Subject: Plunger dial indicator for our engine timing kits

Hello,

We supply timing kits to small engine workshops. Mechanics use a dial indicator to find piston position through the plug hole, then put the same gauge in a bench stand to check run-out. We need a plunger dial indicator for both jobs, 10,000 a year.

It should measure over 5 mm in steps of 0.01 mm and also show the whole millimetres. Over that range we accept 0.02 mm of error, whichever way the point is moving. The user must be able to bring zero under the hand at any position, and it must stay there. He must also be able to lift the point off the work from the far end.

The gauge gets used at every angle, so the measuring force should stay between 0.4 and 1.5 N in any position. Side shake at the point should be under 0.03 mm. People push the point to its end with a thumb, up to 50 N, and let it snap back. Neither should harm the works.

Our adapters and stands grip the standard 8 mm h6 stem of ISO 463 and need at least 12 mm of it clear. Contact points must interchange on the standard M2.5 x 0.45 thread. The gauge has to fit a pocket in the kit 85 mm long, 46 mm wide and 23 mm deep, and weigh no more than 80 g, because it hangs from a light adapter.

It will live in garages, with dust and oily hands. It won't be washed or dropped in water, but dust must stay out of the works.

A small gauge works will make it; their trade is fine turning and gear cutting. Their finest gear hob is module 0.3, and they have no machine for printing dials.

Regards,
Purchasing, timing tools

**Design reasoning**

## What the readings demand

One division of 0.01 mm needs a large magnification, so the long hand turns once per millimetre over 100 divisions. A short hand counts the turns. The stroke is 5.3 mm, leaving 0.3 mm beyond the range.

Three load cases matter: the light measuring force at every angle, a 50 N thumb push at the inner end, and the snap back at the outer end. The push must bypass the gear teeth. The snap back must be cushioned, because the turning gears load their own teeth when the spindle stops.

## From a 5 mm push to five turns

At module 0.3 a rack tooth is 0.942 mm long, so no pinion on the rack can turn once per millimetre. A 9-tooth pinion turns once in 8.5 mm, and a 51-tooth wheel on its arbor drives a 6-leaf centre pinion: 51/6 = 8.5. The centre pinion drives a 40-tooth wheel, which turns the short hand 54° per millimetre, or 286° over the stroke. That stays under one turn.

Nine plain rack pitches make 8.482 mm, not 8.5. Over 5 mm that error is 0.010 mm, half the allowance. Cutting the rack at a slope of a third of a degree makes it exactly 8.5 mm.

| Choice | Alternative | Why it loses |
|---|---|---|
| 6-leaf centre pinion | 10 leaves, with an 85-tooth wheel | The wheel reaches 14.25 + 12.75 = 27 mm from the dial's centre; the pocket allows 23 |
| One wheel stage | Two stages with more leaves | Another arbor, two more jewels, and another mesh whose error reaches the hand |
| Hairspring on the short hand's arbor | On the centre arbor | It would wind 5.3 turns instead of 0.8, and leave the last mesh slack |
| Bridge with a cranked arm | Flat bridge behind the spindle | The centre arbor would have to pass through the spindle |
| Same | Flat bridge in front of the spindle | The rack pinion's teeth would hang outside its bearings |
| Turning scale ring, fixed inner dial | The whole dial turns | The short hand's scale, 7.1 mm off centre, would leave its arbor |
| Aluminium case, 19 g | Brass case, 59 g | The gauge would weigh about 110 g |

The hairspring loads all three meshes, so the same flanks touch in both directions. It sits wound by half a turn, and the stroke winds it further.

## A straight, light spindle

The 3.99 mm spindle runs in a 4 mm land at the stem's end, and its 3.19 mm tail in a 3.2 mm land in the upper bush. Both lands lie outside the press fits, which would squeeze them. Limits of js5 and JS5 give 0.005 to 0.015 mm of play. The lands' outer ends are 56.9 mm apart and the point stands 15.1 mm beyond, so worst shake at the point is 0.015 x (1 + 2 x 15.1/56.9) = 0.023 mm.

A pin across the spindle runs in a slotted guide and keeps the rack facing its pinion. An extension spring from this pin to the guide has 15 close-wound coils and a free length of 7.4 mm, and is already stretched 6.2 mm at rest. At 0.087 N/mm it pulls 0.54 N, rising to 1.00 N. The hairspring adds 0.04 to 0.11 N.

## Stops that spare the teeth

Inward, the spindle's shoulder meets the upper bush. Its ring of contact is 3.4 mm², so 50 N gives 15 MPa. That push tries to drive the bush out and, through the case, pull the stem out. At the least H7/r6 interference each seat still grips with about 10 MPa x 125 mm² x 0.15 = 190 N.

Outward, a rubber ring inside the top cap lands on the bush. The cap is also the grip that lifts the point.

## Setting zero

The bezel carries the scale ring and crystal. Its lip turns between the case's shoulder and the main plate, with 0.05 mm of end play, so it can't be pulled off. An O-ring of 1 mm cord in a 0.9 mm gap supplies the friction. An open wire ring springs against a 30° groove wall and wedges the crystal down on the scale ring.

## Materials and processes

At 10,000 a year, blanking dies and two small moulds are justified. Turned parts come from bar or tube.

| Pieces | Material | Process and what it asks |
|---|---|---|
| Case, bezel | aluminium 6061-T6 | turned from tube, milled or knurled, anodised; round pocket corners, knurl on a raised band |
| Back; crystal | ABS; acrylic | moulded; draft, even walls |
| Stem, upper bush | stainless 303 | turned, ground, honed; shoulders and lead-ins |
| Spindle, contact point, guide pin | stainless 420 | turned or headed, hardened; holes and threads made first |
| Two pinions, counter arbor | stainless 420 | turned, hobbed where toothed, hardened, ground |
| Two wheels | brass C260 | blanked, reamed, hobbed |
| Bridge, guide | brass C260 | blanked and bent; jewel holes reamed after bending |
| Main plate, pillars, collet, stud, dial pins | brass C360 | turned; plate holes made in one jig |
| Top cap, top screw | brass C360 | turned, plated |
| Scale ring, inner dial | aluminium 5052 | blanked, lacquered, engraved 0.075 mm deep and filled black, as there is no printer |
| Hands; hubs | aluminium 5052; nickel silver | blanked; turned and staked on |
| Return spring, crystal ring | spring steel | coiled |
| Hairspring | phosphor bronze | coiled from flat wire |

Bought: six ruby jewels, two O-rings, the bezel's key pin and nine M1.6 screws.

## Putting it together

1. Press the stem and upper bush into the case and lap both lands in line.
2. Insert the spindle, guide pin and guide; then the buffer, cap, contact point and return spring.
3. Fit the O-ring and bezel.
4. Build the movement on the main plate: jewels, pillars, stud, gears, hairspring, bridge, inner dial.
5. Wind the hairspring by the centre arbor. Lower the movement in turned by 10°, swing it into the rack, and lock it with two long screws. Their 1.9 mm holes leave about 0.08 mm of mesh adjustment either way.
6. Add the scale ring, hands, crystal and crystal ring, then the back.

## Check against the brief

| Target | Verdict |
|---|---|
| 5 mm by 0.01 mm, whole millimetres shown | Met: 5.3 mm stroke, 100 divisions per turn, short hand |
| Error 0.02 mm, both directions | To be tested; the ratio is exact, tooth errors remain |
| Zero anywhere, and it stays | Turns all round; holding to be tested. Estimated 3.4 to 4.9 N at the rim |
| Lift from the far end | Met by the cap, through all 5.3 mm |
| 0.4 to 1.5 N in any position | Nominally within, not yet shown. Least, with the point up at the end of the return: 0.58 N less 0.075 N of weight and about 0.02 N of friction leaves an estimated 0.48 N, where a spring of 17 coils would leave 0.39 N. Greatest, with the point down at full stroke: 1.00 + 0.11 + 0.075 = 1.19 N, and with friction below about 1.35 N. The initial tension of the close-wound coils and the spring's scatter aren't in the sum; its drawing must set the load at 13.6 and 18.9 mm |
| Shake under 0.03 mm | Met: 0.023 mm at worst |
| 50 N thumb push | Met for a steady push: the seats grip with 190 N, 15 MPa at the stop, teeth not loaded; a fast arrival at the stop is to be tested |
| Snap back | To be tested; 15 coils drive the spindle home harder than 17 would |
| 8 mm h6 stem, 12 mm clear | Met: 14.2 mm from the case's spot face, 12.8 mm beyond the bezel's edge; a clamp that takes 12 mm reaches the spindle's bearing, see below |
| M2.5 x 0.45 points | Met |
| Pocket 85 x 46 x 23 mm | Met: 75.3 x 41 x 20.7 mm |
| 80 g | Met by sum: case 19, plate 18, stem, bush and spindle 13, rest about 20; 70 g |
| Dust kept out | To be tested; the spindle has only its close fit |
| Oily hands | The bezel is knurled; whether oil cracks the screwed ABS back is to be tested |

Some weak spots stay open. Six leaves give a contact ratio of only 1.15 with the drive wheel, the price of the module 0.3 hob; the error test must show that they run evenly. The gauge isn't shockproof: slamming into the inner stop at 0.5 m/s stresses the drive wheel's teeth to an estimated 250 MPa, still to be tested, and a sharper blow can harm them. The inner stop needs a cushion like the outer one, and the speed that a 50 N push reaches has to be worked out. The bezel's friction follows the scatter of the O-ring's cord, whose limits the order must set. A clamp that reaches over the stem's last 4 mm can tighten the spindle's bearing, and one that takes 12 of the 12.8 mm clear does reach it. Stem and spindle must grow by 3.2 mm, which the pocket allows.

design.py (build123d, millimetres) builds the pieces and their assembly, and ends with product, the parts list, where each made piece names the folder of its shop programs. Its other words: bodies: what moves as one, the first standing still; joins: how the copies of a body hold; joints: a tree, each at 0 in the pose drawn; stops: copies that meet at the end of a range; couples: gears, screws, belts and cables; springs: their two ends; order: each copy with the way it comes from, and how far; show: about six seconds of the product at work; yearly: how many are made in a year; spec: the ratings, loads, sizes and flows of such a product; tolerances: datums, sizes and fits that matter, by piece. Part 1 of 2:

FILE: design.py
"""Plunger dial indicator, 0 to 5 mm by 0.01 mm."""

from math import acos, asin, atan2, cos, degrees, hypot, pi, radians, sin, sqrt, tan

from build123d import *


EDGE, DRAFT = 0.2, 2
LEAD, LEAD_L = 0.07, 0.15  # lead-in of pivots, spigots and press seats

# Threads (diameter, pitch) and screws
M1_6, M2, M2_5, RELIEF_W = (1.6, 0.35), (2, 0.4), (2.5, 0.45), 1.1
SCREW_HOLE, SINK_D = 1.8, 3.7
SUNK_HEAD, SUNK_H, SUNK_L, DRIVER_SLOT = 3, 1, 4, 0.4  # ISO 2009
PAN_HEAD, PAN_H, PAN_L, LONG_SCREW_L = 3.2, 1.3, 3, 10  # ISO 7045

# Back and case
BACK_D, BACK_T = 38.4, 1.5
RIM_D, RIM_W, RIM_H, RIM_FILLET = 25.2, 1, 0.8, 0.4
CASE_D, SHOULDER_H = 39.3, 10.9
CASE_H, CASE_BORE, GLAND_D = 12.1, 26, 34.1  # the O-ring lies between the shoulder and the main plate
SCREW_R, SCREW_ANGLES, CASE_TAP, CASE_DRILL = 16.5, (30, 150, 270), 3.3, 4.4
RECESS_W, RECESS_Y, RECESS_R, RECESS_DEPTH = 11.6, 18.3, 2, 2.2  # takes the guide's foot
POCKET_DEPTH, POCKET_ROOM, SWING = 1.9, 0.2, 10  # the movement goes in turned by so many degrees, and is swung into the rack
CLAMP_R, CLAMP_ANGLE, CLAMP_HOLE, HEAD_HOLE, HEAD_DEPTH = 15.3, 55, 1.9, 3.5, 3.9  # two screws lock it where the mesh is right
SPINDLE_Z, SPOT_X, SPOT_D = 6.5, 19.1, 8.4
SEAT_HOLE, SEAT_D, SEAT_L = 7, 7.025, 6.2  # press fit of stem and bush, H7/r6

# Stem, cap and spindle
STEM_D, STEM_L = 8, 14.2  # ISO 463 clamping stem, 8 h6
BORE, SPINDLE_D, SPINDLE_L, RANGE = 4, 3.99, 67.2, 5
STROKE = RANGE + 0.3
TAIL_BORE, TAIL_D = 3.2, 3.19  # the shoulder of the spindle's tail meets the upper bush and ends the stroke
LAND_L, BORE_RELIEF = 4, 0.2  # the spindle runs in two honed lands, which lie outside the press fits
BUFFER_D, BUFFER_CORD = 3, 1  # an O-ring on the tail, inside the cap, spares the teeth when the spindle is let go
COLLAR_D, COLLAR_L = 8, 0.9
CAP_D, CAP_L, CAP_CHAMFER, CAP_GAP = 7.8, 5.9, 1, 0.3
NIPPLE_D, CAP_BORE, CAP_FLOOR = 5.8, 6.2, 1.6  # the cap rides on the spindle, and is the grip that lifts it
CAP_HOLE, CAP_FIT_D, CAP_FIT_L = 2.2, 2.22, 1.5  # the top screw is pressed into the cap, and tightened by it
END_THREAD_L, END_TAP, END_DRILL = 5, 5.8, 7  # M2 for the top screw, and the ISO 463 contact thread, M2.5
BUTTON_D, BUTTON_T, BUTTON_R = 5.2, 0.7, 0.3
GRIP_D, GRIP_L, GRIP_ROOT, GRIP_TEETH = 4.7, 1.8, 4.2, 18
NOSE_D, TIP_D, NOSE_L = 3.6, 2.7, 3.5
CROWN = 0.5

# Guide and return spring
PIN_X, PIN_D, PIN_L, PIN_THREAD_L, RUN_OUT = -2, 1.94, 5.3, 3.2, 0.6
PIN_COLLAR_D, PIN_COLLAR_L, FLAT_Y, FLAT_L = 2.6, 0.8, 1.65, 3  # the pin's collar seats on a flat of the spindle
NECK_D, NECK_W = 1.6, 0.7  # the spring's hook lies here
GUIDE_T, BEND_R, CORNER_R = 0.76, 0.65, 0.5
WALL_X, WALL_Y, WALL_H, SLOT_W, SLOT_SPARE = (-9.6, 0.4), 6.6, 4.35, 2, 0.3
EAR_X, EAR_Y, EAR_R, WAIST_Y, NICK = (-1.8, 3.7), 14.8, 1.8, 10, 1.2
LUG_X, LUG_Y, LUG_W, HOOK_BAR, HOOK_HEAD = 9.7, 4.5, 1.5, 1, 1.6
SPRING_Y, SPRING_D, WIRE, COILS, SPRING_FREE = 4.2, 2.5, 0.2, 15, 7.4

# Frame of the movement
PLATE_D, PLATE_T = 36.75, 1.8  # its rim centres the bezel and holds it on
PILOT_D, PILOT_L = 25.98, 0.5  # centres the plate in the case's bore
BRIDGE_W, BRIDGE_T, BRIDGE_Z = 5.4, 1.21, 9.2
COCK_X, COCK_Y, COCK_W, COCK_R = 2.4, -2.4, 5, 1.2  # an arm of the bridge, cranked past the spindle for the rack pinion
FOOT_TOP, EYE_R = 4.3, 1.9
PILLAR_R, PILLAR_D, PILLAR_TAP, PILLAR_DRILL = 10, 4.5, 3.5, 4.1
SPIGOT_HOLE, SPIGOT_D, SPIGOT_L = 2.6, 2.58, 1.1  # the pillars locate the bridge before the pivots enter
SOCKET_HOLE, SOCKET_FIT_D = 3, 3.03  # press fit of the pillars
FIT_HOLE, FIT_D = 2, 2.02  # press fit of wheels, collet, stud and dial pins
JEWEL_D, JEWEL_HOLE, JEWEL_BORE, JEWEL_T, JEWEL_SUNK = 2, 1.99, 0.8, 0.7, 0.3  # pressed to the depth that sets the end shake
PIVOT_D, PIVOT_L, SHAKE = 0.78, 0.75, 0.05

# Train (teeth, profile shift, outside diameter): 8.5 mm of rack turn its pinion and the drive wheel once and the centre pinion 8.5 times
MODULE, PRESSURE, BACKLASH = 0.3, 20, 0.04  # the backlash comes off wheels and rack
RACK_GEAR, DRIVE_GEAR, COUNTER_GEAR = (9, 0.5, 3.55), (51, -1, 15.3), (40, 0.1, 12.65)
CENTRE_GEAR = (6, 0.65, 2.65)  # six leaves with a contact ratio of 1.15, where a finer hob would give ten or twelve
MESH, RACK_Y, RACK_GAPS = 8.45, 1.7, range(-2, 8)
WHEEL_T, WHEEL_Z, SHANK_D, BOSS_L, PINION_FACE = 0.76, 12.1, 1.4, 0.1, 1
SHOULDER_D, SHOULDER_L = 3, 0.5

# Hairspring: it keeps the same flanks in touch from the counter wheel back to the rack
HAIR_T, HAIR_W, HAIR_TAIL, HAIR_EYE = 0.1, 0.3, 7.2, 220
HAIR_R, HAIR_TURNS, HAIR_GROWTH = 1.7, 9, 1.065  # each half turn is so much wider, and the coils stay apart when wound
HAIR_WIND = 180  # degrees of preload at rest; the stroke winds it further
COLLET_L, PINCH = 0.7, 0.01  # the pressed collet clamps the spring's inner eye flat against the arbor's shoulder
STUD_D, STUD_LIP, STUD_NECK_D, STUD_NECK_W = 3, 0.4, 2, 0.5  # the outer eye is soldered into this neck, which needs no aiming

# Dials
DIAL_T, SCALE_HOLE, CENTRE_HOLE, COUNTER_HOLE = 0.38, 24.2, 2.6, 2.5
DIAL_D, SCALE_D, NOTCH_R, NOTCH_W = 27, 38.1, 18.3, 1
TAB_R, TAB_W, TAB_HOLE = 14.5, 4, 2.1  # the inner dial's two tabs lie under the scale ring
TAB_SPARE = 0.2  # one tab's hole is a slot, so much longer each way, and takes up the scatter of the pins' distance
DIAL_PIN_HEAD, DIAL_PIN_H, DIAL_PIN_L = 3, 0.2, 2
LINE_W, LINE_DEPTH = 0.15, 0.075
DIVISIONS, LONG_EVERY, TICK_R, TICK_L, LONG_TICK_L, ZERO_ANGLE = 100, 5, 17.9, 2.1, 2.9, 210
COUNTER_OFFSET, COUNTER_ANGLE, COUNTER_R, COUNTER_ZERO, COUNTER_TICKS = 7.1, 160, 4.5, 32, (1.1, 0.6)

# Hands
BLADE_T, TIP_W, HUB_T, HUB_HOLE, HAND_FIT_D = 0.2, 0.25, 0.6, 0.75, 0.76
LONG_HUB_D, LONG_L, LONG_W, LONG_Z, LONG_ANGLE = 3.4, 16.5, 0.7, 17.3, 222
SHORT_HUB_D, SHORT_L, SHORT_W, SHORT_Z, SHORT_ANGLE = 2.4, 4.3, 0.6, 16.2, 30
PIPE_D, BEAD_D, BEAD_T = 1.4, 2.1, 0.4  # the hub's pipe is staked into a bead under the blade, on a pin that sizes its bore
HUB_BAND = [-0.015, 0.003]  # limits of that bore as staked, so that each hub grips its arbor

# Bezel and crystal; heights from the bezel's rear edge
BEZEL_D, SKIRT_D, FRONT_D, BEZEL_H, MOUTH_D, MOUTH_H = 41, 40, 39.1, 7.6, 38.7, 0.4
BAND_FROM, BAND_TO, KNURL_ROOT, KNURL_TEETH = 2.9, 6.1, 40.4, 140
FLUTE_FLOOR, FLUTE_ANGLE = 0.3, 25
SCALE_H, CRYSTAL_SEAT = 4.1, 38.2
LIP_D, LIP_H, BEZEL_BORE = 35.9, 1.15, 36.8  # the lip turns between the case's shoulder and the main plate
LEAD_IN_D, LEAD_IN_H = 36.2, 0.3  # wider than the fitted O-ring
SEAL_D, SEAL_CORD = 34, 1  # greased and squeezed by a tenth, the O-ring brakes the bezel
CRYSTAL_D, CRYSTAL_BORE, CRYSTAL_H = 38.1, 36, 2.1  # the crystal's skirt clamps the scale ring on its ledge
CRYSTAL_T, DOME, DOME_T, GATE_X = 1, 3, 1.2, 18.6  # a flat on the rim sinks the gate 0.5 mm clear of the bezel
RING_R, RING_WIRE, RING_GAP, RING_ANGLE = 19.05, 0.8, 4, 25
RING_FREE = 45  # free, the ring gapes so many degrees wider
RING_GROOVE_D, WEDGE = 39.2, 30  # the groove's front wall slopes by so many degrees, and wedges the ring down on the crystal
KEY_D, KEY_H = 0.8, 3.6
KEY_L, KEY_R, KEY_HOLE = 2, 18.45, 0.85  # the pin reaches into the scale ring's notch


def polar(r, angle, about=(0, 0)):
    return about[0] + r * cos(radians(angle)), about[1] + r * sin(radians(angle))


def heading(a, b):
    return degrees(atan2(b[1] - a[1], b[0] - a[0]))


def meshed(at, gear, turn, mate_at, mate):
    """The turn of a gear whose gaps face the teeth of the given one."""
    line = heading(at, mate_at)
    return line + 180 + ((line - turn) * gear[0] + 180) / mate[0]


def stepped(start, *steps):
    """Outline (radius, length from start) of a shaft, from its steps (diameter, where it ends)."""
    ends = [start, *(end for _, end in steps)]
    return [(d / 2, z - start) for (d, end), begin in zip(steps, ends) for z in (begin, end)]


def pivoted(jewel_top, shank_to, *steps):
    """Outline of an arbor that stands on a jewel at this height and runs in the main plate."""
    foot = jewel_top + SHAKE
    return stepped(foot - PIVOT_L, (PIVOT_D, foot), (SHANK_D, shank_to), *steps)


def led_in(outline):
    """The same outline with a lead-in at the free end of each fit."""
    fits, points = (PIVOT_D, HAND_FIT_D, FIT_D, CAP_FIT_D, SOCKET_FIT_D, SPIGOT_D, PILOT_D, PLATE_D), []
    radii = [0, *(r for r, _ in outline), 0]
    for before, (r, z), after in zip(radii, outline, radii[2:]):
        if 2 * r in fits and before < r - LEAD:
            points += [(r - LEAD, z), (r, z + LEAD_L)]
        elif 2 * r in fits and after < r - LEAD:
            points += [(r, z - LEAD_L), (r - LEAD, z)]
        else:
            points += [(r, z)]
    return points


def threaded_end(thread, length):
    """Outline of a chamfered thread with its relief, under a shoulder at 0."""
    r, root = thread[0] / 2, thread[0] / 2 - 0.65 * thread[1]
    return [(root, -length), (r, r - root - length), (r, -RELIEF_W), (root, -RELIEF_W), (root, 0)]


# Levels
PLATE_Z, BEZEL_Z, GUIDE_Z = BACK_T + CASE_H, BACK_T + SHOULDER_H, BACK_T + RECESS_DEPTH - GUIDE_T
PILOT_Z, DIAL_Z, BRIDGE_TOP = PLATE_Z - PILOT_L, PLATE_Z + PLATE_T, BRIDGE_Z + BRIDGE_T
FRONT_JEWEL_Z, WHEEL_TOP, HAIR_Z = DIAL_Z - JEWEL_SUNK - JEWEL_T, WHEEL_Z + WHEEL_T, WHEEL_Z - SHOULDER_L - HAIR_W / 2
COLLET_Z, LEDGE_H, RING_H = HAIR_Z - HAIR_W / 2 + PINCH - COLLET_L, SCALE_H - DIAL_T, SCALE_H + CRYSTAL_H + RING_WIRE / 2
STUD_Z, WEDGE_H = HAIR_Z - STUD_NECK_W / 2 - STUD_LIP, RING_H + RING_WIRE / 2 / cos(radians(WEDGE))

# The three arbors; rates in degrees a millimetre
RACK_PITCH, RACK_TURN = pi * MODULE, DRIVE_GEAR[0] / CENTRE_GEAR[0]
RACK_RATE, COUNTER_RATE = 360 / RACK_TURN, 360 * CENTRE_GEAR[0] / COUNTER_GEAR[0]
# The rack slopes by a third of a degree, so that its loaded flanks turn the pinion in exactly 8.5 mm and not in 8.48
RACK_SLOPE = degrees(acos(cos(radians(PRESSURE)) * RACK_PITCH * RACK_GEAR[0] / RACK_TURN)) - PRESSURE
PINION_ANGLE = -degrees(asin((RACK_Y + MODULE * (RACK_GEAR[0] / 2 + RACK_GEAR[1])) / MESH))
CENTRE, PINION, COUNTER = (0, 0), polar(MESH, PINION_ANGLE), polar(COUNTER_OFFSET, COUNTER_ANGLE)
ARBORS = [CENTRE, COUNTER, PINION]

# Places of pockets, screws, springs and marks
POCKETS = [(polar(r, angle - SWING), polar(r, angle), gear[2] + 2 * POCKET_ROOM)
           for r, angle, gear in ((MESH, PINION_ANGLE, DRIVE_GEAR), (COUNTER_OFFSET, COUNTER_ANGLE, COUNTER_GEAR))]
BACK_SCREWS = [polar(SCREW_R, a) for a in SCREW_ANGLES]
GUIDE_SCREWS = [(x, EAR_Y) for x in EAR_X]
CLAMP_SCREWS = [polar(r, CLAMP_ANGLE) for r in (CLAMP_R, -CLAMP_R)]
ACROSS = COUNTER_ANGLE - 90
PILLARS = [polar(r, ACROSS) for r in (PILLAR_R, -PILLAR_R)]
DIAL_PINS = [polar(r, ACROSS) for r in (TAB_R, -TAB_R)]
DIAL_HOLES = [(CENTRE_HOLE, CENTRE), (COUNTER_HOLE, COUNTER), (TAB_HOLE, DIAL_PINS[0])]
TAB_SLOT = [polar(r, ACROSS, DIAL_PINS[1]) for r in (TAB_SPARE, -TAB_SPARE)]
CAP_X = -SPOT_X - COLLAR_L - CAP_GAP
TAIL_X, NIPPLE_L = CAP_X - CAP_L + CAP_FLOOR, CAP_GAP + CAP_L - CAP_FLOOR - BUFFER_CORD
TAIL_L, PIN_AT, RACK_AT = SEAT_L - SPOT_X + STROKE - TAIL_X, PIN_X - TAIL_X, PINION[0] - TAIL_X
RISE, SLOT_H = GUIDE_T + BEND_R, SPINDLE_Z - GUIDE_Z
WALL_ROOT, LUG_ROOT, WALL_L = WALL_Y + BEND_R, LUG_X - BEND_R, WALL_X[1] - WALL_X[0]
FOOT_X, LEG_L = COCK_X + 2 * COCK_R + BRIDGE_T, BRIDGE_Z - FOOT_TOP - 2 * COCK_R
LOOP_R, SPRING_X, NECK_H = (SPRING_D - WIRE) / 2, PIN_X - (NECK_D + WIRE) / 2, SPRING_Y - FLAT_Y
SPRING_L = LUG_X + GUIDE_T + LOOP_R - sqrt((LOOP_R - WIRE / 2) ** 2 - (HOOK_BAR / 2) ** 2) - SPRING_X
HAIR_REACH = [(FIT_D + HAIR_T) / 2, *(HAIR_R * HAIR_GROWTH ** k for k in range(2 * HAIR_TURNS + 1))]
HAIR_RADII = [(inner + outer) / 2 for inner, outer in zip(HAIR_REACH, HAIR_REACH[1:])]
HAIR_START, HAIR_HEADING, HAIR_EYE_R = polar(-HAIR_REACH[0], HAIR_EYE), polar(1, HAIR_EYE + 90), (STUD_NECK_D + HAIR_T) / 2
STUD = (COUNTER[0] + HAIR_REACH[-1] - HAIR_EYE_R, COUNTER[1] - HAIR_TAIL)
SCALE_MARKS = [(360 * k / DIVISIONS, TICK_L if k % LONG_EVERY else LONG_TICK_L) for k in range(DIVISIONS)]
COUNTER_MARKS = [(COUNTER_ZERO + k * COUNTER_RATE / 2, COUNTER_TICKS[k % 2]) for k in range(2 * RANGE + 1)]

# Outlines of the round pieces: radius, height
CASE = [(CASE_D / 2 - EDGE, 0), (CASE_D / 2, EDGE), *stepped(0, (CASE_D, SHOULDER_H), (GLAND_D, CASE_H))[1:]]
BEZEL = [(SKIRT_D / 2 - EDGE, 0), (SKIRT_D / 2, EDGE), (SKIRT_D / 2, BAND_FROM - (BEZEL_D - SKIRT_D) / 2),
         (BEZEL_D / 2, BAND_FROM), (BEZEL_D / 2, BAND_TO), (FRONT_D / 2, BEZEL_H)]
BEZEL_ROOM = [(LEAD_IN_D / 2, 0), (LIP_D / 2, LEAD_IN_H), (LIP_D / 2, LIP_H), (BEZEL_BORE / 2, LIP_H), (BEZEL_BORE / 2, LEDGE_H)]
RING_GROOVE = [*[(d / 2, SCALE_H + CRYSTAL_H - EDGE) for d in (CRYSTAL_SEAT, RING_GROOVE_D)],
               *[(d / 2, WEDGE_H - (d / 2 - RING_R) * tan(radians(WEDGE))) for d in (RING_GROOVE_D, CRYSTAL_SEAT)]]
MOUTH = [(CRYSTAL_SEAT / 2, LEDGE_H), (CRYSTAL_SEAT / 2, BEZEL_H - MOUTH_H), (MOUTH_D / 2, BEZEL_H)]
SEAT = [(SEAT_D / 2 - EDGE, -SEAT_L), (SEAT_D / 2, 2 * EDGE - SEAT_L), (SEAT_D / 2, 0)]
STEM = [*SEAT, (STEM_D / 2, 0), (STEM_D / 2, STEM_L - EDGE), (STEM_D / 2 - EDGE, STEM_L)]
BUSH = [*SEAT, *stepped(0, (COLLAR_D, COLLAR_L), (NIPPLE_D, COLLAR_L + NIPPLE_L - EDGE)), (NIPPLE_D / 2 - EDGE, COLLAR_L + NIPPLE_L)]
CAP = [((CAP_D - EDGE) / 2, 0), (CAP_D / 2, EDGE / 2), (CAP_D / 2, CAP_L - CAP_CHAMFER), (CAP_D / 2 - CAP_CHAMFER, CAP_L)]
SPINDLE = [(TAIL_D / 2 - EDGE, 0), (TAIL_D / 2, EDGE), (TAIL_D / 2, TAIL_L),
           (SPINDLE_D / 2, TAIL_L), (SPINDLE_D / 2, SPINDLE_L - EDGE), (SPINDLE_D / 2 - EDGE, SPINDLE_L)]
TOP_SCREW = led_in([*threaded_end(M2, END_THREAD_L), *stepped(0, (CAP_FIT_D, CAP_FIT_L), (BUTTON_D, CAP_FIT_L + BUTTON_T))])
POINT = [*threaded_end(M2_5, END_THREAD_L), (GRIP_D / 2 - EDGE, 0), (GRIP_D / 2, EDGE), (GRIP_D / 2, GRIP_L - EDGE),
         (GRIP_D / 2 - EDGE, GRIP_L), (NOSE_D / 2, GRIP_L), (TIP_D / 2, GRIP_L + NOSE_L)]
GUIDE_PIN = [*threaded_end(M1_6, PIN_THREAD_L)[:2], (M1_6[0] / 2, -RUN_OUT), *[((M1_6[0] - 0.65 * M1_6[1]) / 2, z) for z in (-RUN_OUT, 0)],
             *stepped(0, (PIN_COLLAR_D, PIN_COLLAR_L), (PIN_D, NECK_H - NECK_W / 2), (NECK_D, NECK_H + NECK_W / 2), (PIN_D, PIN_L))]
PLATE = led_in(stepped(PILOT_Z, (PILOT_D, PLATE_Z), (PLATE_D, DIAL_Z)))
PILLAR = led_in(stepped(BRIDGE_TOP - SPIGOT_L, (SPIGOT_D, BRIDGE_TOP), (PILLAR_D, PILOT_Z), (SOCKET_FIT_D, DIAL_Z - EDGE)))
STUD_PIN = led_in(stepped(STUD_Z, (STUD_D, STUD_Z + STUD_LIP), (STUD_NECK_D, HAIR_Z + STUD_NECK_W / 2), (STUD_D, PILOT_Z), (FIT_D, DIAL_Z - EDGE)))
DIAL_PIN = led_in(stepped(0, (FIT_D, DIAL_PIN_L), (DIAL_PIN_HEAD, DIAL_PIN_L + DIAL_PIN_H)))
FRONT_PIVOT = (SHANK_D, FRONT_JEWEL_Z - SHAKE), (PIVOT_D, FRONT_JEWEL_Z + PIVOT_L)
RACK_PINION = pivoted(FOOT_TOP, FOOT_TOP + SHAKE + BOSS_L, (RACK_GEAR[2], WHEEL_Z), (FIT_D, WHEEL_TOP + BOSS_L), *FRONT_PIVOT)
CENTRE_PINION = pivoted(BRIDGE_Z + JEWEL_T, WHEEL_TOP + BOSS_L - PINION_FACE, (CENTRE_GEAR[2], WHEEL_TOP + BOSS_L), *FRONT_PIVOT,
                        (HAND_FIT_D, LONG_Z + BLADE_T + HUB_T - SHAKE))
COUNTER_ARBOR = pivoted(BRIDGE_Z + JEWEL_T, COLLET_Z - BOSS_L, (FIT_D, WHEEL_Z - SHOULDER_L), (SHOULDER_D, WHEEL_Z),
                        (FIT_D, WHEEL_TOP + BOSS_L), *FRONT_PIVOT, (HAND_FIT_D, SHORT_Z + HUB_T))


def half_section(outline):
    with BuildSketch(Plane.XZ) as half:
        with BuildLine():
            Polyline((0, outline[0][1]), *outline, (0, outline[-1][1]), close=True)
        make_face()
    return half.sketch


def turned(outline):
    with BuildPart() as shaft:
        revolve(half_section(outline))
    return shaft.part


def tapped_hole(thread, tap, drill):
    """The room that a blind tapped hole takes, down from 0."""
    d, core = thread[0], thread[0] - thread[1]
    with BuildPart() as hole:
        with BuildSketch(Plane.XZ):
            Polygon((0, -drill - 0.3 * core), (core / 2, -drill), (core / 2, -tap), (d / 2, -tap), (d / 2, 0), (0, 0), align=None)
        revolve()
    return hole.part

def toothed(gear, backlash=0):
    """Involute teeth, radial under the base circle; a tooth lies on +x."""
    (teeth, shift, d), angle = gear, radians(PRESSURE)
    base, root = MODULE * teeth / 2 * cos(angle), MODULE * (teeth / 2 + shift - 1.25)
    at_base = (pi / 2 + 2 * shift * tan(angle) - backlash / MODULE) / teeth + tan(angle) - angle
    low, high = [tan(acos(base / r)) for r in (max(base, root + MODULE / 4), d / 2)]
    rolls = [low + (high - low) * k / 5 for k in range(6)]
    flank = [(base * hypot(1, roll), degrees(at_base - roll + atan2(roll, 1))) for roll in rolls]
    foot, wide = flank[0]
    with BuildSketch() as outline:
        with BuildLine():
            for a in (360 * k / teeth for k in range(teeth)):
                rise = Spline(*[polar(r, a - half) for r, half in flank])
                fall = Spline(*[polar(r, a + half) for r, half in flank[::-1]])
                Line(rise @ 1, fall @ 0)
                after = a + 360 / teeth - wide
                Polyline(fall @ 1, polar(root, a + wide), polar(root, after), polar(foot, after))
        make_face()
    return outline.sketch


def flutes(d, root, count):
    """The grooves of a straight knurl."""
    depth = (d - root) / 2
    mouth = FLUTE_FLOOR / 2 + depth * tan(radians(FLUTE_ANGLE))
    with BuildSketch() as grooves:
        with PolarLocations(root / 2, count):
            Polygon((0, -FLUTE_FLOOR / 2), (depth, -mouth), (depth, mouth), (0, FLUTE_FLOOR / 2), align=None)
    return grooves.sketch


def ticks(r, marks):
    """Lines (angle, length) that run inward from this radius."""
    with BuildSketch() as lines:
        for length in {length for _, length in marks}:
            with Locations(*[Location(polar(r - length / 2, a), a) for a, own in marks if own == length]):
                Rectangle(length, LINE_W)
    return lines.sketch


def make_case():
    rear_holes = [(*at, 0) for at in BACK_SCREWS] + [(*at, RECESS_DEPTH) for at in GUIDE_SCREWS]
    with BuildPart() as case:
        revolve(half_section(CASE))
        Hole(CASE_BORE / 2)
        with Locations(*[Location((side * CASE_D / 2, 0, SPINDLE_Z - BACK_T), (0, side * 90, 0)) for side in (1, -1)]):
            CounterBoreHole(SEAT_HOLE / 2, SPOT_D / 2, CASE_D / 2 - SPOT_X, CASE_D / 2)
        with BuildSketch():
            RectangleRounded(RECESS_W, RECESS_Y, RECESS_R, align=(Align.CENTER, Align.MIN))
        extrude(amount=RECESS_DEPTH, mode=Mode.SUBTRACT)
        with BuildSketch(Plane.XY.offset(CASE_H)):  # room for the two wheels
            for start, end, d in POCKETS:
                SlotCenterPoint((Vector(start) + end) / 2, end, d)
        extrude(amount=-POCKET_DEPTH, mode=Mode.SUBTRACT)
        with Locations(*[Location(at, (180, 0, 0)) for at in rear_holes]):
            add(tapped_hole(M1_6, CASE_TAP, CASE_DRILL), mode=Mode.SUBTRACT)
        with Locations(*[Location((*at, 0), (180, 0, 0)) for at in CLAMP_SCREWS]):
            CounterBoreHole(CLAMP_HOLE / 2, HEAD_HOLE / 2, HEAD_DEPTH)
    return case.part


def make_back():
    with BuildPart() as back:
        with BuildSketch(Plane.XY.offset(BACK_T)):
            Circle(BACK_D / 2)
        extrude(amount=-BACK_T, taper=DRAFT)
        fillet(back.edges().sort_by(Axis.Z)[0], EDGE)
        with BuildSketch(Plane.XY.offset(BACK_T)):
            Circle(RIM_D / 2)
            Circle(RIM_D / 2 - RIM_W, mode=Mode.SUBTRACT)
        extrude(amount=RIM_H)
        fillet(back.edges().filter_by_position(Axis.Z, BACK_T - EDGE, BACK_T + EDGE).sort_by(SortBy.LENGTH)[:2], RIM_FILLET)
        with Locations(*[Location((*at, 0), (180, 0, 0)) for at in BACK_SCREWS]):
            CounterSinkHole(SCREW_HOLE / 2, SINK_D / 2, counter_sink_angle=90)
    return back.part


def spindle_bearing(outline, bore):
    with BuildPart() as sleeve:
        revolve(half_section(outline))
        with Locations(Location((0, 0, -SEAT_L), (180, 0, 0))):
            CounterBoreHole(bore / 2, (bore + BORE_RELIEF) / 2, SEAT_L + outline[-1][1] - LAND_L)
    return sleeve.part


def make_stem():
    return spindle_bearing(STEM, BORE)


def make_upper_bush():
    return spindle_bearing(BUSH, TAIL_BORE)


def make_top_cap():
    with BuildPart() as cap:
        revolve(half_section(CAP))
        with Locations(Rotation(180, 0, 0)):
            CounterBoreHole(CAP_HOLE / 2, CAP_BORE / 2, CAP_L - CAP_FLOOR)
    return cap.part


def make_spindle():
    gap_h = 2.5 * MODULE
    with BuildPart() as spindle:
        revolve(half_section(SPINDLE))
        add(tapped_hole(M2, END_TAP, END_DRILL), rotation=(180, 0, 0), mode=Mode.SUBTRACT)
        with Locations((0, 0, SPINDLE_L)):
            add(tapped_hole(M2_5, END_TAP, END_DRILL), mode=Mode.SUBTRACT)
        with Locations(Location((0, FLAT_Y, PIN_AT), (-90, 0, 0))):
            Box(SPINDLE_D, FLAT_L, SPINDLE_D, align=(Align.CENTER, Align.CENTER, Align.MIN), mode=Mode.SUBTRACT)
            CounterSinkHole(M1_6[0] / 2, M1_6[0] / 2 + LEAD, counter_sink_angle=90)
        with BuildSketch(Plane.YZ * Location((-RACK_Y, RACK_AT), -RACK_SLOPE)):  # rack
            with Locations(*[(0, k * RACK_PITCH) for k in RACK_GAPS]):
                Trapezoid(RACK_PITCH / 2 + BACKLASH + gap_h * tan(radians(PRESSURE)), gap_h, 90 - PRESSURE, rotation=-90)
        extrude(amount=SPINDLE_D, both=True, mode=Mode.SUBTRACT)
    return spindle.part


def make_top_screw():
    with BuildPart() as screw:
        revolve(half_section(TOP_SCREW))
        fillet(screw.edges().sort_by(Axis.Z)[-1], BUTTON_R)
    return screw.part


def make_contact_point():
    with BuildPart() as point:
        with BuildSketch(Plane.XZ):
            with BuildLine():
                crown = TangentArc((0, GRIP_L + NOSE_L + CROWN), POINT[-1], tangent=(1, 0))
                Polyline(crown @ 0, (0, -END_THREAD_L), *POINT)
            make_face()
        revolve()
        extrude(flutes(GRIP_D, GRIP_ROOT, GRIP_TEETH), GRIP_L, mode=Mode.SUBTRACT)
    return point.part


def make_guide_pin():
    with BuildPart() as pin:
        revolve(half_section(GUIDE_PIN))
        with Locations((0, 0, PIN_L)):
            Box(PIN_COLLAR_D, DRIVER_SLOT, 2 * DRIVER_SLOT, mode=Mode.SUBTRACT)
    return pin.part


def guide_foot():
    """The guide's flat part, up to where its two bends begin, with a relief nick beside the wall."""
    left, right, high = EAR_X[0] - EAR_R, EAR_X[1] + EAR_R, EAR_Y + EAR_R
    with BuildSketch() as foot:
        with BuildLine():
            outer = FilletPolyline((LUG_ROOT, LUG_Y + LUG_W), (right, WAIST_Y), (right, high), (left, high), (left, WAIST_Y),
                                   (WALL_X[0], WALL_ROOT), radius=EAR_R)
            inner = FilletPolyline((WALL_X[1], WALL_ROOT), (WALL_X[1], WALL_ROOT + NICK), (WALL_X[1] + NICK, WALL_ROOT + NICK),
                                   (WALL_X[1] + NICK, LUG_Y), (LUG_ROOT, LUG_Y), radius=CORNER_R)
            Line(outer @ 1, inner @ 0)
            Line(inner @ 1, outer @ 0)
        make_face()
    return foot.sketch


def guide_wall():
    """The slotted wall, x along the spindle and y up; the pin stays clear of the slot's ends."""
    with BuildSketch() as wall:
        with Locations((WALL_X[0], RISE)):
            Rectangle(WALL_L, WALL_H, align=Align.MIN)
        fillet(wall.vertices().group_by(Axis.Y)[-1], CORNER_R)
        with Locations((PIN_X - STROKE / 2, SLOT_H)):
            SlotCenterToCenter(STROKE + 2 * SLOT_SPARE, SLOT_W, mode=Mode.SUBTRACT)
    return wall.sketch


def guide_lug():
    """The spring's anchor, x across the spindle and y up: a post with a bar, whose head keeps the hook on."""
    with BuildSketch() as lug:
        with Locations((LUG_Y, RISE)):
            Rectangle(LUG_W, SLOT_H + HOOK_HEAD - RISE, align=Align.MIN)
        fillet(lug.vertices().group_by(Axis.Y)[-1], CORNER_R)
        with Locations((SPRING_Y, SLOT_H)):
            Rectangle(SPRING_D, HOOK_BAR)
        with Locations((SPRING_Y - LOOP_R, SLOT_H)):
            Circle(HOOK_HEAD / 2)
    return lug.sketch


def make_guide():
    with BuildPart() as guide:
        extrude(guide_foot(), GUIDE_T)
        wall_root = guide.faces().sort_by_distance((sum(WALL_X) / 2, WALL_Y, GUIDE_T / 2))[0]
        lug_root = guide.faces().sort_by(Axis.X)[-1]
        revolve(wall_root, Axis((0, WALL_ROOT, RISE), (-1, 0, 0)), 90)
        revolve(lug_root, Axis((LUG_ROOT, 0, RISE), (0, -1, 0)), 90)
        extrude(Plane.XZ.offset(-WALL_Y) * guide_wall(), GUIDE_T)
        extrude(Plane.YZ.offset(LUG_X) * guide_lug(), GUIDE_T)
        with Locations(*GUIDE_SCREWS):
            Hole(SCREW_HOLE / 2)
    return guide.part


def make_return_spring():
    with BuildPart() as spring:
        with BuildSketch():
            Circle(SPRING_D / 2)
        extrude(amount=SPRING_L)
        Hole(SPRING_D / 2 - WIRE)
    return spring.part


def make_main_plate():
    with BuildPart() as plate:
        revolve(half_section(PLATE))
        for d, places in ((JEWEL_HOLE, ARBORS), (FIT_HOLE, [STUD, *DIAL_PINS]), (SOCKET_HOLE, PILLARS), (M1_6[0], CLAMP_SCREWS)):
            with Locations(*places):
                Hole(d / 2)
    return plate.part


def bridge_top():
    """A T from pillar to pillar and out to the counter arbor, with the root of the cranked arm."""
    with BuildSketch() as top:
        SlotCenterToCenter(2 * PILLAR_R, BRIDGE_W, rotation=ACROSS)
        SlotCenterPoint(Vector(COUNTER) * 2 / 3, COUNTER, BRIDGE_W)
        fillet(top.vertices().sort_by_distance(CENTRE)[:2], EYE_R)
        with Locations((COCK_X, COCK_Y)):
            Rectangle(BRIDGE_W, COCK_W, align=Align.MAX)
    return top.sketch


def bridge_foot():
    """The end of the cranked arm, which carries the rack pinion's rear jewel."""
    with BuildSketch() as foot:
        with Locations((FOOT_X, COCK_Y - COCK_W)):
            Rectangle(PINION[0] + EYE_R - FOOT_X, PINION[1] + EYE_R - COCK_Y + COCK_W, align=Align.MIN)
        fillet(foot.vertices().group_by(Axis.X)[-1], EYE_R)
        fillet(foot.vertices().group_by(Axis.X)[0].sort_by(Axis.Y)[-1], 2 * CORNER_R)
    return foot.sketch


def make_bridge():
    with BuildPart() as bridge:
        extrude(bridge_top(), BRIDGE_T)
        extrude(Plane.XY.offset(FOOT_TOP - BRIDGE_Z) * bridge_foot(), -BRIDGE_T)
        with BuildSketch(Plane.XZ.offset(-COCK_Y)):
            with BuildLine():
                down = JernArc((COCK_X, BRIDGE_T / 2), (1, 0), COCK_R + BRIDGE_T / 2, -90)
                leg = PolarLine(down @ 1, LEG_L, -90)
                JernArc(leg @ 1, leg % 1, COCK_R + BRIDGE_T / 2, 90)
            trace(line_width=BRIDGE_T)
        extrude(amount=COCK_W, dir=(0, -1, 0))
        for d, places in ((JEWEL_HOLE, ARBORS), (SPIGOT_HOLE, PILLARS)):
            with Locations(*places):
                Hole(d / 2)
    return bridge.part


def make_pillar():
    with BuildPart() as pillar:
        revolve(half_section(PILLAR))
        add(tapped_hole(M1_6, PILLAR_TAP, PILLAR_DRILL), rotation=(180, 0, 0), mode=Mode.SUBTRACT)
    return pillar.part


def toothed_span(outline):
    """From and to along a pinion: its teeth stand on the largest step."""
    return [z for r, z in outline if r == max(outline)[0]]


def pinion(outline, gear):
    low, high = toothed_span(outline)
    with BuildPart() as shaft:
        revolve(half_section(led_in(outline)))
        with BuildSketch(Plane.XY.offset(low)):
            Circle(gear[2])
            add(toothed(gear), mode=Mode.SUBTRACT)
        extrude(amount=high - low, mode=Mode.SUBTRACT)
    return shaft.part


def make_rack_pinion():
    return pinion(RACK_PINION, RACK_GEAR)


def make_centre_pinion():
    return pinion(CENTRE_PINION, CENTRE_GEAR)


def make_counter_arbor():
    return turned(led_in(COUNTER_ARBOR))


def spur_wheel(gear):
    with BuildPart() as wheel:
        extrude(toothed(gear, BACKLASH), WHEEL_T)
        Hole(FIT_HOLE / 2)
    return wheel.part


def make_drive_wheel():
    return spur_wheel(DRIVE_GEAR)


def make_counter_wheel():
    return spur_wheel(COUNTER_GEAR)


def make_collet():
    with BuildPart() as collet:
        with BuildSketch():
            Circle(SHOULDER_D / 2)
        extrude(amount=COLLET_L)
        Hole(FIT_HOLE / 2)
    return collet.part


def make_stud():
    return turned(STUD_PIN)


def make_hairspring():
    with BuildPart() as spring:
        with BuildLine() as path:
            coil = eye = JernArc(HAIR_START, HAIR_HEADING, HAIR_REACH[0], -HAIR_EYE)
            for r in HAIR_RADII:
                coil = JernArc(coil @ 1, coil % 1, r, -180)
            tail = PolarLine(coil @ 1, HAIR_TAIL, -90)
            JernArc(tail @ 1, tail % 1, HAIR_EYE_R, -HAIR_EYE)
        with BuildSketch(Plane(eye @ 0, x_dir=(0, 0, 1), z_dir=eye % 0)):
            Rectangle(HAIR_W, HAIR_T)
        sweep(path=path.line)
    return spring.part


def dial_outline():
    with BuildSketch() as outline:
        Circle(DIAL_D / 2)
        SlotCenterToCenter(2 * TAB_R, TAB_W, rotation=ACROSS)
        fillet(outline.edges().filter_by(GeomType.LINE).vertices().sort_by_distance(CENTRE)[:4], CORNER_R)
    return outline.sketch


def make_inner_dial():
    with BuildPart() as dial:
        extrude(dial_outline(), DIAL_T)
        for d, at in DIAL_HOLES:
            with Locations(at):
                Hole(d / 2)
        with BuildSketch():
            SlotCenterPoint(DIAL_PINS[1], TAB_SLOT[0], TAB_HOLE)
        extrude(amount=DIAL_T, mode=Mode.SUBTRACT)
        with BuildSketch(Plane((*COUNTER, DIAL_T))):
            Circle(COUNTER_R + LINE_W / 2)
            Circle(COUNTER_R - LINE_W / 2, mode=Mode.SUBTRACT)
            add(ticks(COUNTER_R, COUNTER_MARKS))
        extrude(amount=-LINE_DEPTH, mode=Mode.SUBTRACT)
    return dial.part


def make_dial_pin():
    return turned(DIAL_PIN)


def scale_outline():
    with BuildSketch() as outline:
        Circle(SCALE_D / 2)
        with Locations((SCALE_D / 2, 0)):  # notch at zero for the key pin
            Rectangle(SCALE_D - 2 * NOTCH_R, NOTCH_W, mode=Mode.SUBTRACT)
    return outline.sketch


def make_scale_ring():
    with BuildPart() as ring:
        extrude(scale_outline(), DIAL_T)
        Hole(SCALE_HOLE / 2)
        with BuildSketch(Plane.XY.offset(DIAL_T)):
            add(ticks(TICK_R, SCALE_MARKS))
        extrude(amount=-LINE_DEPTH, mode=Mode.SUBTRACT)
    return ring.part

def blade(hub_d, length, width):
    """A hand's outline: an eye under the hub that flares into a tapered pointer."""
    eye, neck = (hub_d - EDGE) / 2, 0.8 * hub_d
    side = [(0, 0.8 * eye), (neck, width / 2), (length, TIP_W / 2)]
    with BuildSketch() as hand:
        Circle(eye)
        Polygon(*[(x, -y) for x, y in side], *side[::-1], align=None)
    return hand.sketch


def make_long_hand():
    with BuildPart() as hand:
        extrude(blade(LONG_HUB_D, LONG_L, LONG_W), BLADE_T)
        Hole(PIPE_D / 2)
    return hand.part


def make_short_hand():
    with BuildPart() as hand:
        extrude(blade(SHORT_HUB_D, SHORT_L, SHORT_W), BLADE_T)
        Hole(PIPE_D / 2)
    return hand.part


def hub_head(d):
    return [(PIPE_D / 2, 0), (d / 2, 0), (d / 2, HUB_T - EDGE), (d / 2 - EDGE, HUB_T)]


def hub(d):
    with BuildPart() as staked:
        revolve(half_section([(BEAD_D / 2, -BLADE_T - BEAD_T), (BEAD_D / 2, -BLADE_T), (PIPE_D / 2, -BLADE_T), *hub_head(d)]))
        Hole(HUB_HOLE / 2)
    return staked.part


def make_long_hub():
    return hub(LONG_HUB_D)


def make_short_hub():
    return hub(SHORT_HUB_D)


def make_bezel():
    with BuildPart() as bezel:
        revolve(half_section(BEZEL))
        revolve(half_section([*BEZEL_ROOM, MOUTH[0], *RING_GROOVE, *MOUTH[1:]]), mode=Mode.SUBTRACT)
        extrude(flutes(BEZEL_D, KNURL_ROOT, KNURL_TEETH), BEZEL_H, mode=Mode.SUBTRACT)
        with Locations(Location((BEZEL_D / 2, 0, KEY_H), (0, 90, 0))):
            Hole(KEY_HOLE / 2, 2 * KEY_L)
    return bezel.part


def make_crystal():
    inner, rim, lean = CRYSTAL_BORE / 2, CRYSTAL_D / 2, tan(radians(DRAFT / 2))
    skirt = CRYSTAL_H - CRYSTAL_T
    with BuildPart() as crystal:
        with BuildSketch(Plane.XZ):
            with BuildLine():
                under = TangentArc((0, DOME), (inner - lean * skirt, skirt), tangent=(1, 0))
                over = TangentArc((0, DOME + DOME_T), (inner + EDGE, CRYSTAL_H), tangent=(1, 0))
                Polyline(under @ 1, (inner, 0), (rim - lean * CRYSTAL_H, 0), (rim, CRYSTAL_H), over @ 1)
                Line(over @ 0, under @ 0)
            make_face()
        revolve()
        fillet(crystal.edges().filter_by_position(Axis.Z, skirt - EDGE, skirt + EDGE), RIM_FILLET)
        split(bisect_by=Plane.YZ.offset(GATE_X), keep=Keep.BOTTOM)
    return crystal.part


def make_crystal_ring():
    with BuildPart() as ring:
        with BuildSketch(Plane.XZ):
            with Locations((RING_R, 0)):
                Circle(RING_WIRE / 2)
        revolve(revolution_arc=360 - RING_GAP)
    return ring.part


def make_o_ring(d=SEAL_D, cord=SEAL_CORD):
    with BuildPart() as ring:
        Torus((d + cord) / 2, cord / 2)
    return ring.part


def make_buffer():
    return make_o_ring(BUFFER_D, BUFFER_CORD)


def make_jewel():
    with BuildPart() as jewel:
        with BuildSketch():
            Circle(JEWEL_D / 2)
        extrude(amount=JEWEL_T)
        Hole(JEWEL_BORE / 2)
    return jewel.part


def make_key_pin():
    with BuildPart() as pin:
        with BuildSketch():
            Circle(KEY_D / 2)
        extrude(amount=KEY_L)
        chamfer(pin.edges().filter_by(GeomType.CIRCLE), KEY_D / 10)
    return pin.part


def make_sunk_screw():
    with BuildPart() as screw:
        revolve(half_section([(M1_6[0] / 2, -SUNK_L), (M1_6[0] / 2, -SUNK_H),
                              (SUNK_HEAD / 2, (SUNK_HEAD - M1_6[0]) / 2 - SUNK_H), (SUNK_HEAD / 2, 0)]))
        Box(SUNK_HEAD, DRIVER_SLOT, 2 * DRIVER_SLOT, mode=Mode.SUBTRACT)
    return screw.part


def make_pan_screw(length=PAN_L):
    with BuildPart() as screw:
        revolve(half_section([(M1_6[0] / 2, -length), (M1_6[0] / 2, 0), (PAN_HEAD / 2, 0), (PAN_HEAD / 2, PAN_H)]))
        fillet(screw.edges().sort_by(Axis.Z)[-1], PAN_H / 2)
    return screw.part


def make_long_screw():
    return make_pan_screw(LONG_SCREW_L)


if __name__ == "__main__":
    jewel, pillar, dial_pin = make_jewel(), make_pillar(), make_dial_pin()
    sunk_screw, pan_screw, long_screw = make_sunk_screw(), make_pan_screw(), make_long_screw()
    to_point, to_cap, to_back = (0, 90, 0), (0, -90, 0), (180, 0, 0)
    pinion_turn = 90  # a tooth points into the rack
    centre_turn = meshed(PINION, DRIVE_GEAR, pinion_turn, CENTRE, CENTRE_GEAR)
    counter_turn = meshed(CENTRE, CENTRE_GEAR, centre_turn, COUNTER, COUNTER_GEAR)
    assembly = Compound(children=[
        Location((0, 0, BACK_T)) * make_case(),  # Case-1
        Location() * make_back(),  # Back-1
        Location((SPOT_X, 0, SPINDLE_Z), to_point) * make_stem(),  # Stem-1
        Location((-SPOT_X, 0, SPINDLE_Z), to_cap) * make_upper_bush(),  # Upper bush-1
        Location((CAP_X, 0, SPINDLE_Z), to_cap) * make_top_cap(),  # Top cap-1
        Location((TAIL_X, 0, SPINDLE_Z), to_point) * make_spindle(),  # Spindle-1
        Location((CAP_X - CAP_L + CAP_FIT_L, 0, SPINDLE_Z), to_cap) * make_top_screw(),  # Top screw-1
        Location((TAIL_X + BUFFER_CORD / 2, 0, SPINDLE_Z), to_point) * make_buffer(),  # Buffer-1
        Location((TAIL_X + SPINDLE_L, 0, SPINDLE_Z), to_point) * make_contact_point(),  # Contact point-1
        Location((PIN_X, FLAT_Y, SPINDLE_Z), (-90, 0, 0)) * make_guide_pin(),  # Guide pin-1
        Location((0, 0, GUIDE_Z)) * make_guide(),  # Guide-1
        Location((SPRING_X, SPRING_Y, SPINDLE_Z), to_point) * make_return_spring(),  # Return spring-1
        Location((0, 0, PILOT_Z)) * make_main_plate(),  # Main plate-1
        Location((0, 0, BRIDGE_Z)) * make_bridge(),  # Bridge-1
        *[Location((*at, BRIDGE_TOP - SPIGOT_L)) * pillar for at in PILLARS],  # Pillar
        *[Location((*at, FRONT_JEWEL_Z)) * jewel for at in ARBORS],  # Jewel
        *[Location((*at, BRIDGE_Z)) * jewel for at in (CENTRE, COUNTER)],  # Jewel
        Location((*PINION, FOOT_TOP - JEWEL_T)) * jewel,  # Jewel-6
        Location((*PINION, FOOT_TOP + SHAKE - PIVOT_L), pinion_turn) * make_rack_pinion(),  # Rack pinion-1
        Location((*PINION, WHEEL_Z), pinion_turn) * make_drive_wheel(),  # Drive wheel-1
        Location((0, 0, BRIDGE_Z + JEWEL_T + SHAKE - PIVOT_L), centre_turn) * make_centre_pinion(),  # Centre pinion-1
        Location((*COUNTER, BRIDGE_Z + JEWEL_T + SHAKE - PIVOT_L)) * make_counter_arbor(),  # Counter arbor-1
        Location((*COUNTER, WHEEL_Z), counter_turn) * make_counter_wheel(),  # Counter wheel-1
        Location((*COUNTER, COLLET_Z)) * make_collet(),  # Collet-1
        Location((*COUNTER, HAIR_Z)) * make_hairspring(),  # Hairspring-1
        Location((*STUD, STUD_Z)) * make_stud(),  # Stud-1
        Location((0, 0, DIAL_Z)) * make_inner_dial(),  # Inner dial-1
        *[Location((*at, DIAL_Z + DIAL_T - DIAL_PIN_L)) * dial_pin for at in DIAL_PINS],  # Dial pin
        Location((0, 0, BEZEL_Z + LEDGE_H), ZERO_ANGLE) * make_scale_ring(),  # Scale ring-1
        Location((0, 0, LONG_Z), LONG_ANGLE) * make_long_hand(),  # Long hand-1
        Location((0, 0, LONG_Z + BLADE_T)) * make_long_hub(),  # Long hub-1
        Location((*COUNTER, SHORT_Z), SHORT_ANGLE) * make_short_hand(),  # Short hand-1
        Location((*COUNTER, SHORT_Z + BLADE_T)) * make_short_hub(),  # Short hub-1
        Location((0, 0, BEZEL_Z), ZERO_ANGLE) * make_bezel(),  # Bezel-1
        Location((0, 0, BEZEL_Z), ZERO_ANGLE) * Location((KEY_R, 0, KEY_H), to_point) * make_key_pin(),  # Key pin-1
        Location((0, 0, BEZEL_Z + SCALE_H)) * make_crystal(),  # Crystal-1
        Location((0, 0, BEZEL_Z + RING_H), RING_ANGLE + RING_GAP / 2) * make_crystal_ring(),  # Crystal ring-1
        Location((0, 0, (BEZEL_Z + PLATE_Z) / 2)) * make_o_ring(),  # O-ring-1
        *[Location((*at, (SINK_D - M1_6[0]) / 2 - SUNK_H), to_back) * sunk_screw for at in BACK_SCREWS],  # Sunk screw
        *[Location((*at, GUIDE_Z), to_back) * pan_screw for at in GUIDE_SCREWS],  # Pan screw
        *[Location((*at, BRIDGE_Z), to_back) * pan_screw for at in PILLARS],  # Pan screw
        *[Location((*at, BACK_T + HEAD_DEPTH), to_back) * long_screw for at in CLAMP_SCREWS],  # Long screw
    ])


FRONT, REAR, POINT_SIDE, CAP_SIDE = [0, 0, 1], [0, 0, -1], [1, 0, 0], [-1, 0, 0]


def made(names, material, finish, **more):
    return {name: {"folder": name.lower().replace(" ", "_"), "material": material, "finish": finish, **more} for name in names}


def screwed(male, size, start, end):
    return {"male": male, "d": size[0], "pitch": size[1], "from": start, "to": end}


def held(size, *places):
    return {"features": [{"at": at, "size": size} for at in places]}


def copies(name, first, last):
    return [f"{name}-{k}" for k in range(first, last + 1)]


def put(names, way, travel=20, **more):
    return {"put": [names] if isinstance(names, str) else names, "from": way, "travel": travel, **more}


def group(name, first, *steps):
    return {"group": name, "steps": [{"put": [first]}, *steps]}


def hinge(body, at, **more):
    return {"name": body, "type": "hinge", "on": "frame", "moves": body, "at": [*at, PLATE_Z], "axis": FRONT, **more}


product = {
    "name": "Dial indicator",
    "yearly": 10000,
    "pieces": {
        **made(["Case", "Bezel"], "aluminium 6061-T6", "aluminium"),
        **made(["Back"], "ABS", "black plastic"),
        **made(["Crystal"], "acrylic", "clear"),
        **made(["Crystal ring"], "spring steel", "blackened steel", flexible=True),
        **made(["Stem", "Upper bush"], "stainless steel 303", "stainless steel"),
        **made(["Top cap"], "brass C360", "chrome"),
        **made(["Spindle"], "stainless steel 420", "stainless steel", threads=[
            screwed(False, M2, [0, 0, 0], [0, 0, END_TAP]), screwed(False, M2_5, [0, 0, SPINDLE_L], [0, 0, SPINDLE_L - END_TAP]),
            screwed(False, M1_6, [0, FLAT_Y, PIN_AT], [0, -SPINDLE_D / 2, PIN_AT])]),
        **made(["Top screw"], "brass C360", "nickel", threads=[screwed(True, M2, [0, 0, -RELIEF_W], [0, 0, -END_THREAD_L])]),
        **made(["Contact point"], "stainless steel 420", "stainless steel", threads=[screwed(True, M2_5, [0, 0, -RELIEF_W], [0, 0, -END_THREAD_L])]),
        **made(["Guide pin"], "stainless steel 420", "stainless steel", threads=[screwed(True, M1_6, [0, 0, -RUN_OUT], [0, 0, -PIN_THREAD_L])]),
        **made(["Return spring"], "spring steel", "steel"),
        **made(["Guide", "Bridge", "Drive wheel", "Counter wheel"], "brass C260", "brass"),
        **made(["Main plate", "Pillar", "Collet", "Stud", "Dial pin"], "brass C360", "brass"),
        **made(["Rack pinion", "Centre pinion", "Counter arbor"], "stainless steel 420", "stainless steel"),
        **made(["Hairspring"], "phosphor bronze", "bronze", flexible=True),
        **made(["Inner dial", "Scale ring"], "aluminium 5052-H32", "#fafbff paint"),
        **made(["Long hand", "Short hand"], "aluminium 5052-H32", "#74768a paint"),
        **made(["Long hub", "Short hub"], "nickel silver", "nickel", set=True),
        "O-ring": {"bought": f"ORING {SEAL_D}x{SEAL_CORD}"},
        "Buffer": {"bought": f"ORING {BUFFER_D}x{BUFFER_CORD}"},
        # the jewels are polished synthetic ruby
        "Jewel": {"bought": f"ruby friction jewel {JEWEL_D} js5 x {JEWEL_BORE} x {JEWEL_T}",
                  "material": "ceramic", "finish": "#9b1230 plastic", "grams": 0.01},
        "Key pin": {"bought": f"ISO2338 {KEY_D}x{KEY_L}"},
        "Sunk screw": {"bought": f"countersunk screw ISO 2009 M1.6 x {SUNK_L}", "material": "stainless steel 304", "finish": "stainless steel",
                       "grams": 0.07, "threads": [screwed(True, M1_6, [0, 0, -SUNK_H], [0, 0, -SUNK_L])]},
        "Pan screw": {"bought": f"ISO7045 M1.6x{PAN_L}"},
        "Long screw": {"bought": f"ISO7045 M1.6x{LONG_SCREW_L}"},
    },
    "bodies": {
        "frame": ["Case-1"],
        "spindle": ["Spindle-1", "Top screw-1", "Top cap-1", "Buffer-1", "Contact point-1", "Guide pin-1"],
        "rack pinion": ["Rack pinion-1", "Drive wheel-1"],
        "long hand": ["Centre pinion-1", "Long hub-1", "Long hand-1"],
        "short hand": ["Counter arbor-1", "Counter wheel-1", "Collet-1", "Short hub-1", "Short hand-1"],
        "bezel": ["Bezel-1", "Key pin-1", "Scale ring-1", "Crystal-1", "Crystal ring-1"],
    },
    "joins": [  # guide pin, top screw and the inner screws have a dry locking patch
        ["Stem-1", "Case-1", "press"], ["Upper bush-1", "Case-1", "press"], ["Top screw-1", "Top cap-1", "press"],
        *[[name, "Main plate-1", "press"] for name in [*copies("Jewel", 1, 3), *copies("Pillar", 1, 2), *copies("Dial pin", 1, 2), "Stud-1"]],
        *[[name, "Bridge-1", "press"] for name in copies("Jewel", 4, 6)],
        ["Rack pinion-1", "Drive wheel-1", "press"], ["Counter arbor-1", "Counter wheel-1", "press"], ["Counter arbor-1", "Collet-1", "press"],
        ["Hairspring-1", "Stud-1", "solder"],
        ["Long hub-1", "Long hand-1", "stake"], ["Centre pinion-1", "Long hub-1", "press"],
        ["Short hub-1", "Short hand-1", "stake"], ["Counter arbor-1", "Short hub-1", "press"],
        ["Key pin-1", "Bezel-1", "glue"], ["Crystal ring-1", "Bezel-1", "snap"],
    ],
    "joints": [
        {"name": "spindle", "type": "slide", "on": "frame", "moves": "spindle", "at": [SPOT_X, 0, SPINDLE_Z], "axis": CAP_SIDE, "range": [0, STROKE]},
        hinge("rack pinion", PINION), hinge("long hand", CENTRE), hinge("short hand", COUNTER),
        hinge("bezel", CENTRE, holds_by=["O-ring-1", "Bezel-1"]),
    ],
    "stops": [
        {"joint": "spindle", "at": 0, "between": ["Buffer-1", "Upper bush-1"]},
        {"joint": "spindle", "at": STROKE, "between": ["Spindle-1", "Upper bush-1"]},
    ],
    "couples": [
        {"follows": "rack pinion", "drive": "spindle", "ratio": RACK_RATE, "between": ["Rack pinion-1", "Spindle-1"]},
        {"follows": "long hand", "drive": "rack pinion", "ratio": -RACK_TURN, "between": ["Centre pinion-1", "Drive wheel-1"]},
        {"follows": "short hand", "drive": "long hand", "ratio": -COUNTER_RATE / 360, "between": ["Counter wheel-1", "Centre pinion-1"]},
    ],
    "springs": [
        {"copy": "Return spring-1", "from": ["spindle", [SPRING_X, SPRING_Y, SPINDLE_Z]], "to": ["frame", [SPRING_X + SPRING_L, SPRING_Y, SPINDLE_Z]]},
        {"copy": "Hairspring-1", "from": ["frame", [*polar(HAIR_EYE_R, -HAIR_EYE, STUD), HAIR_Z]],
         "to": ["short hand", [*polar(-HAIR_REACH[0], HAIR_EYE, COUNTER), HAIR_Z]]},
    ],
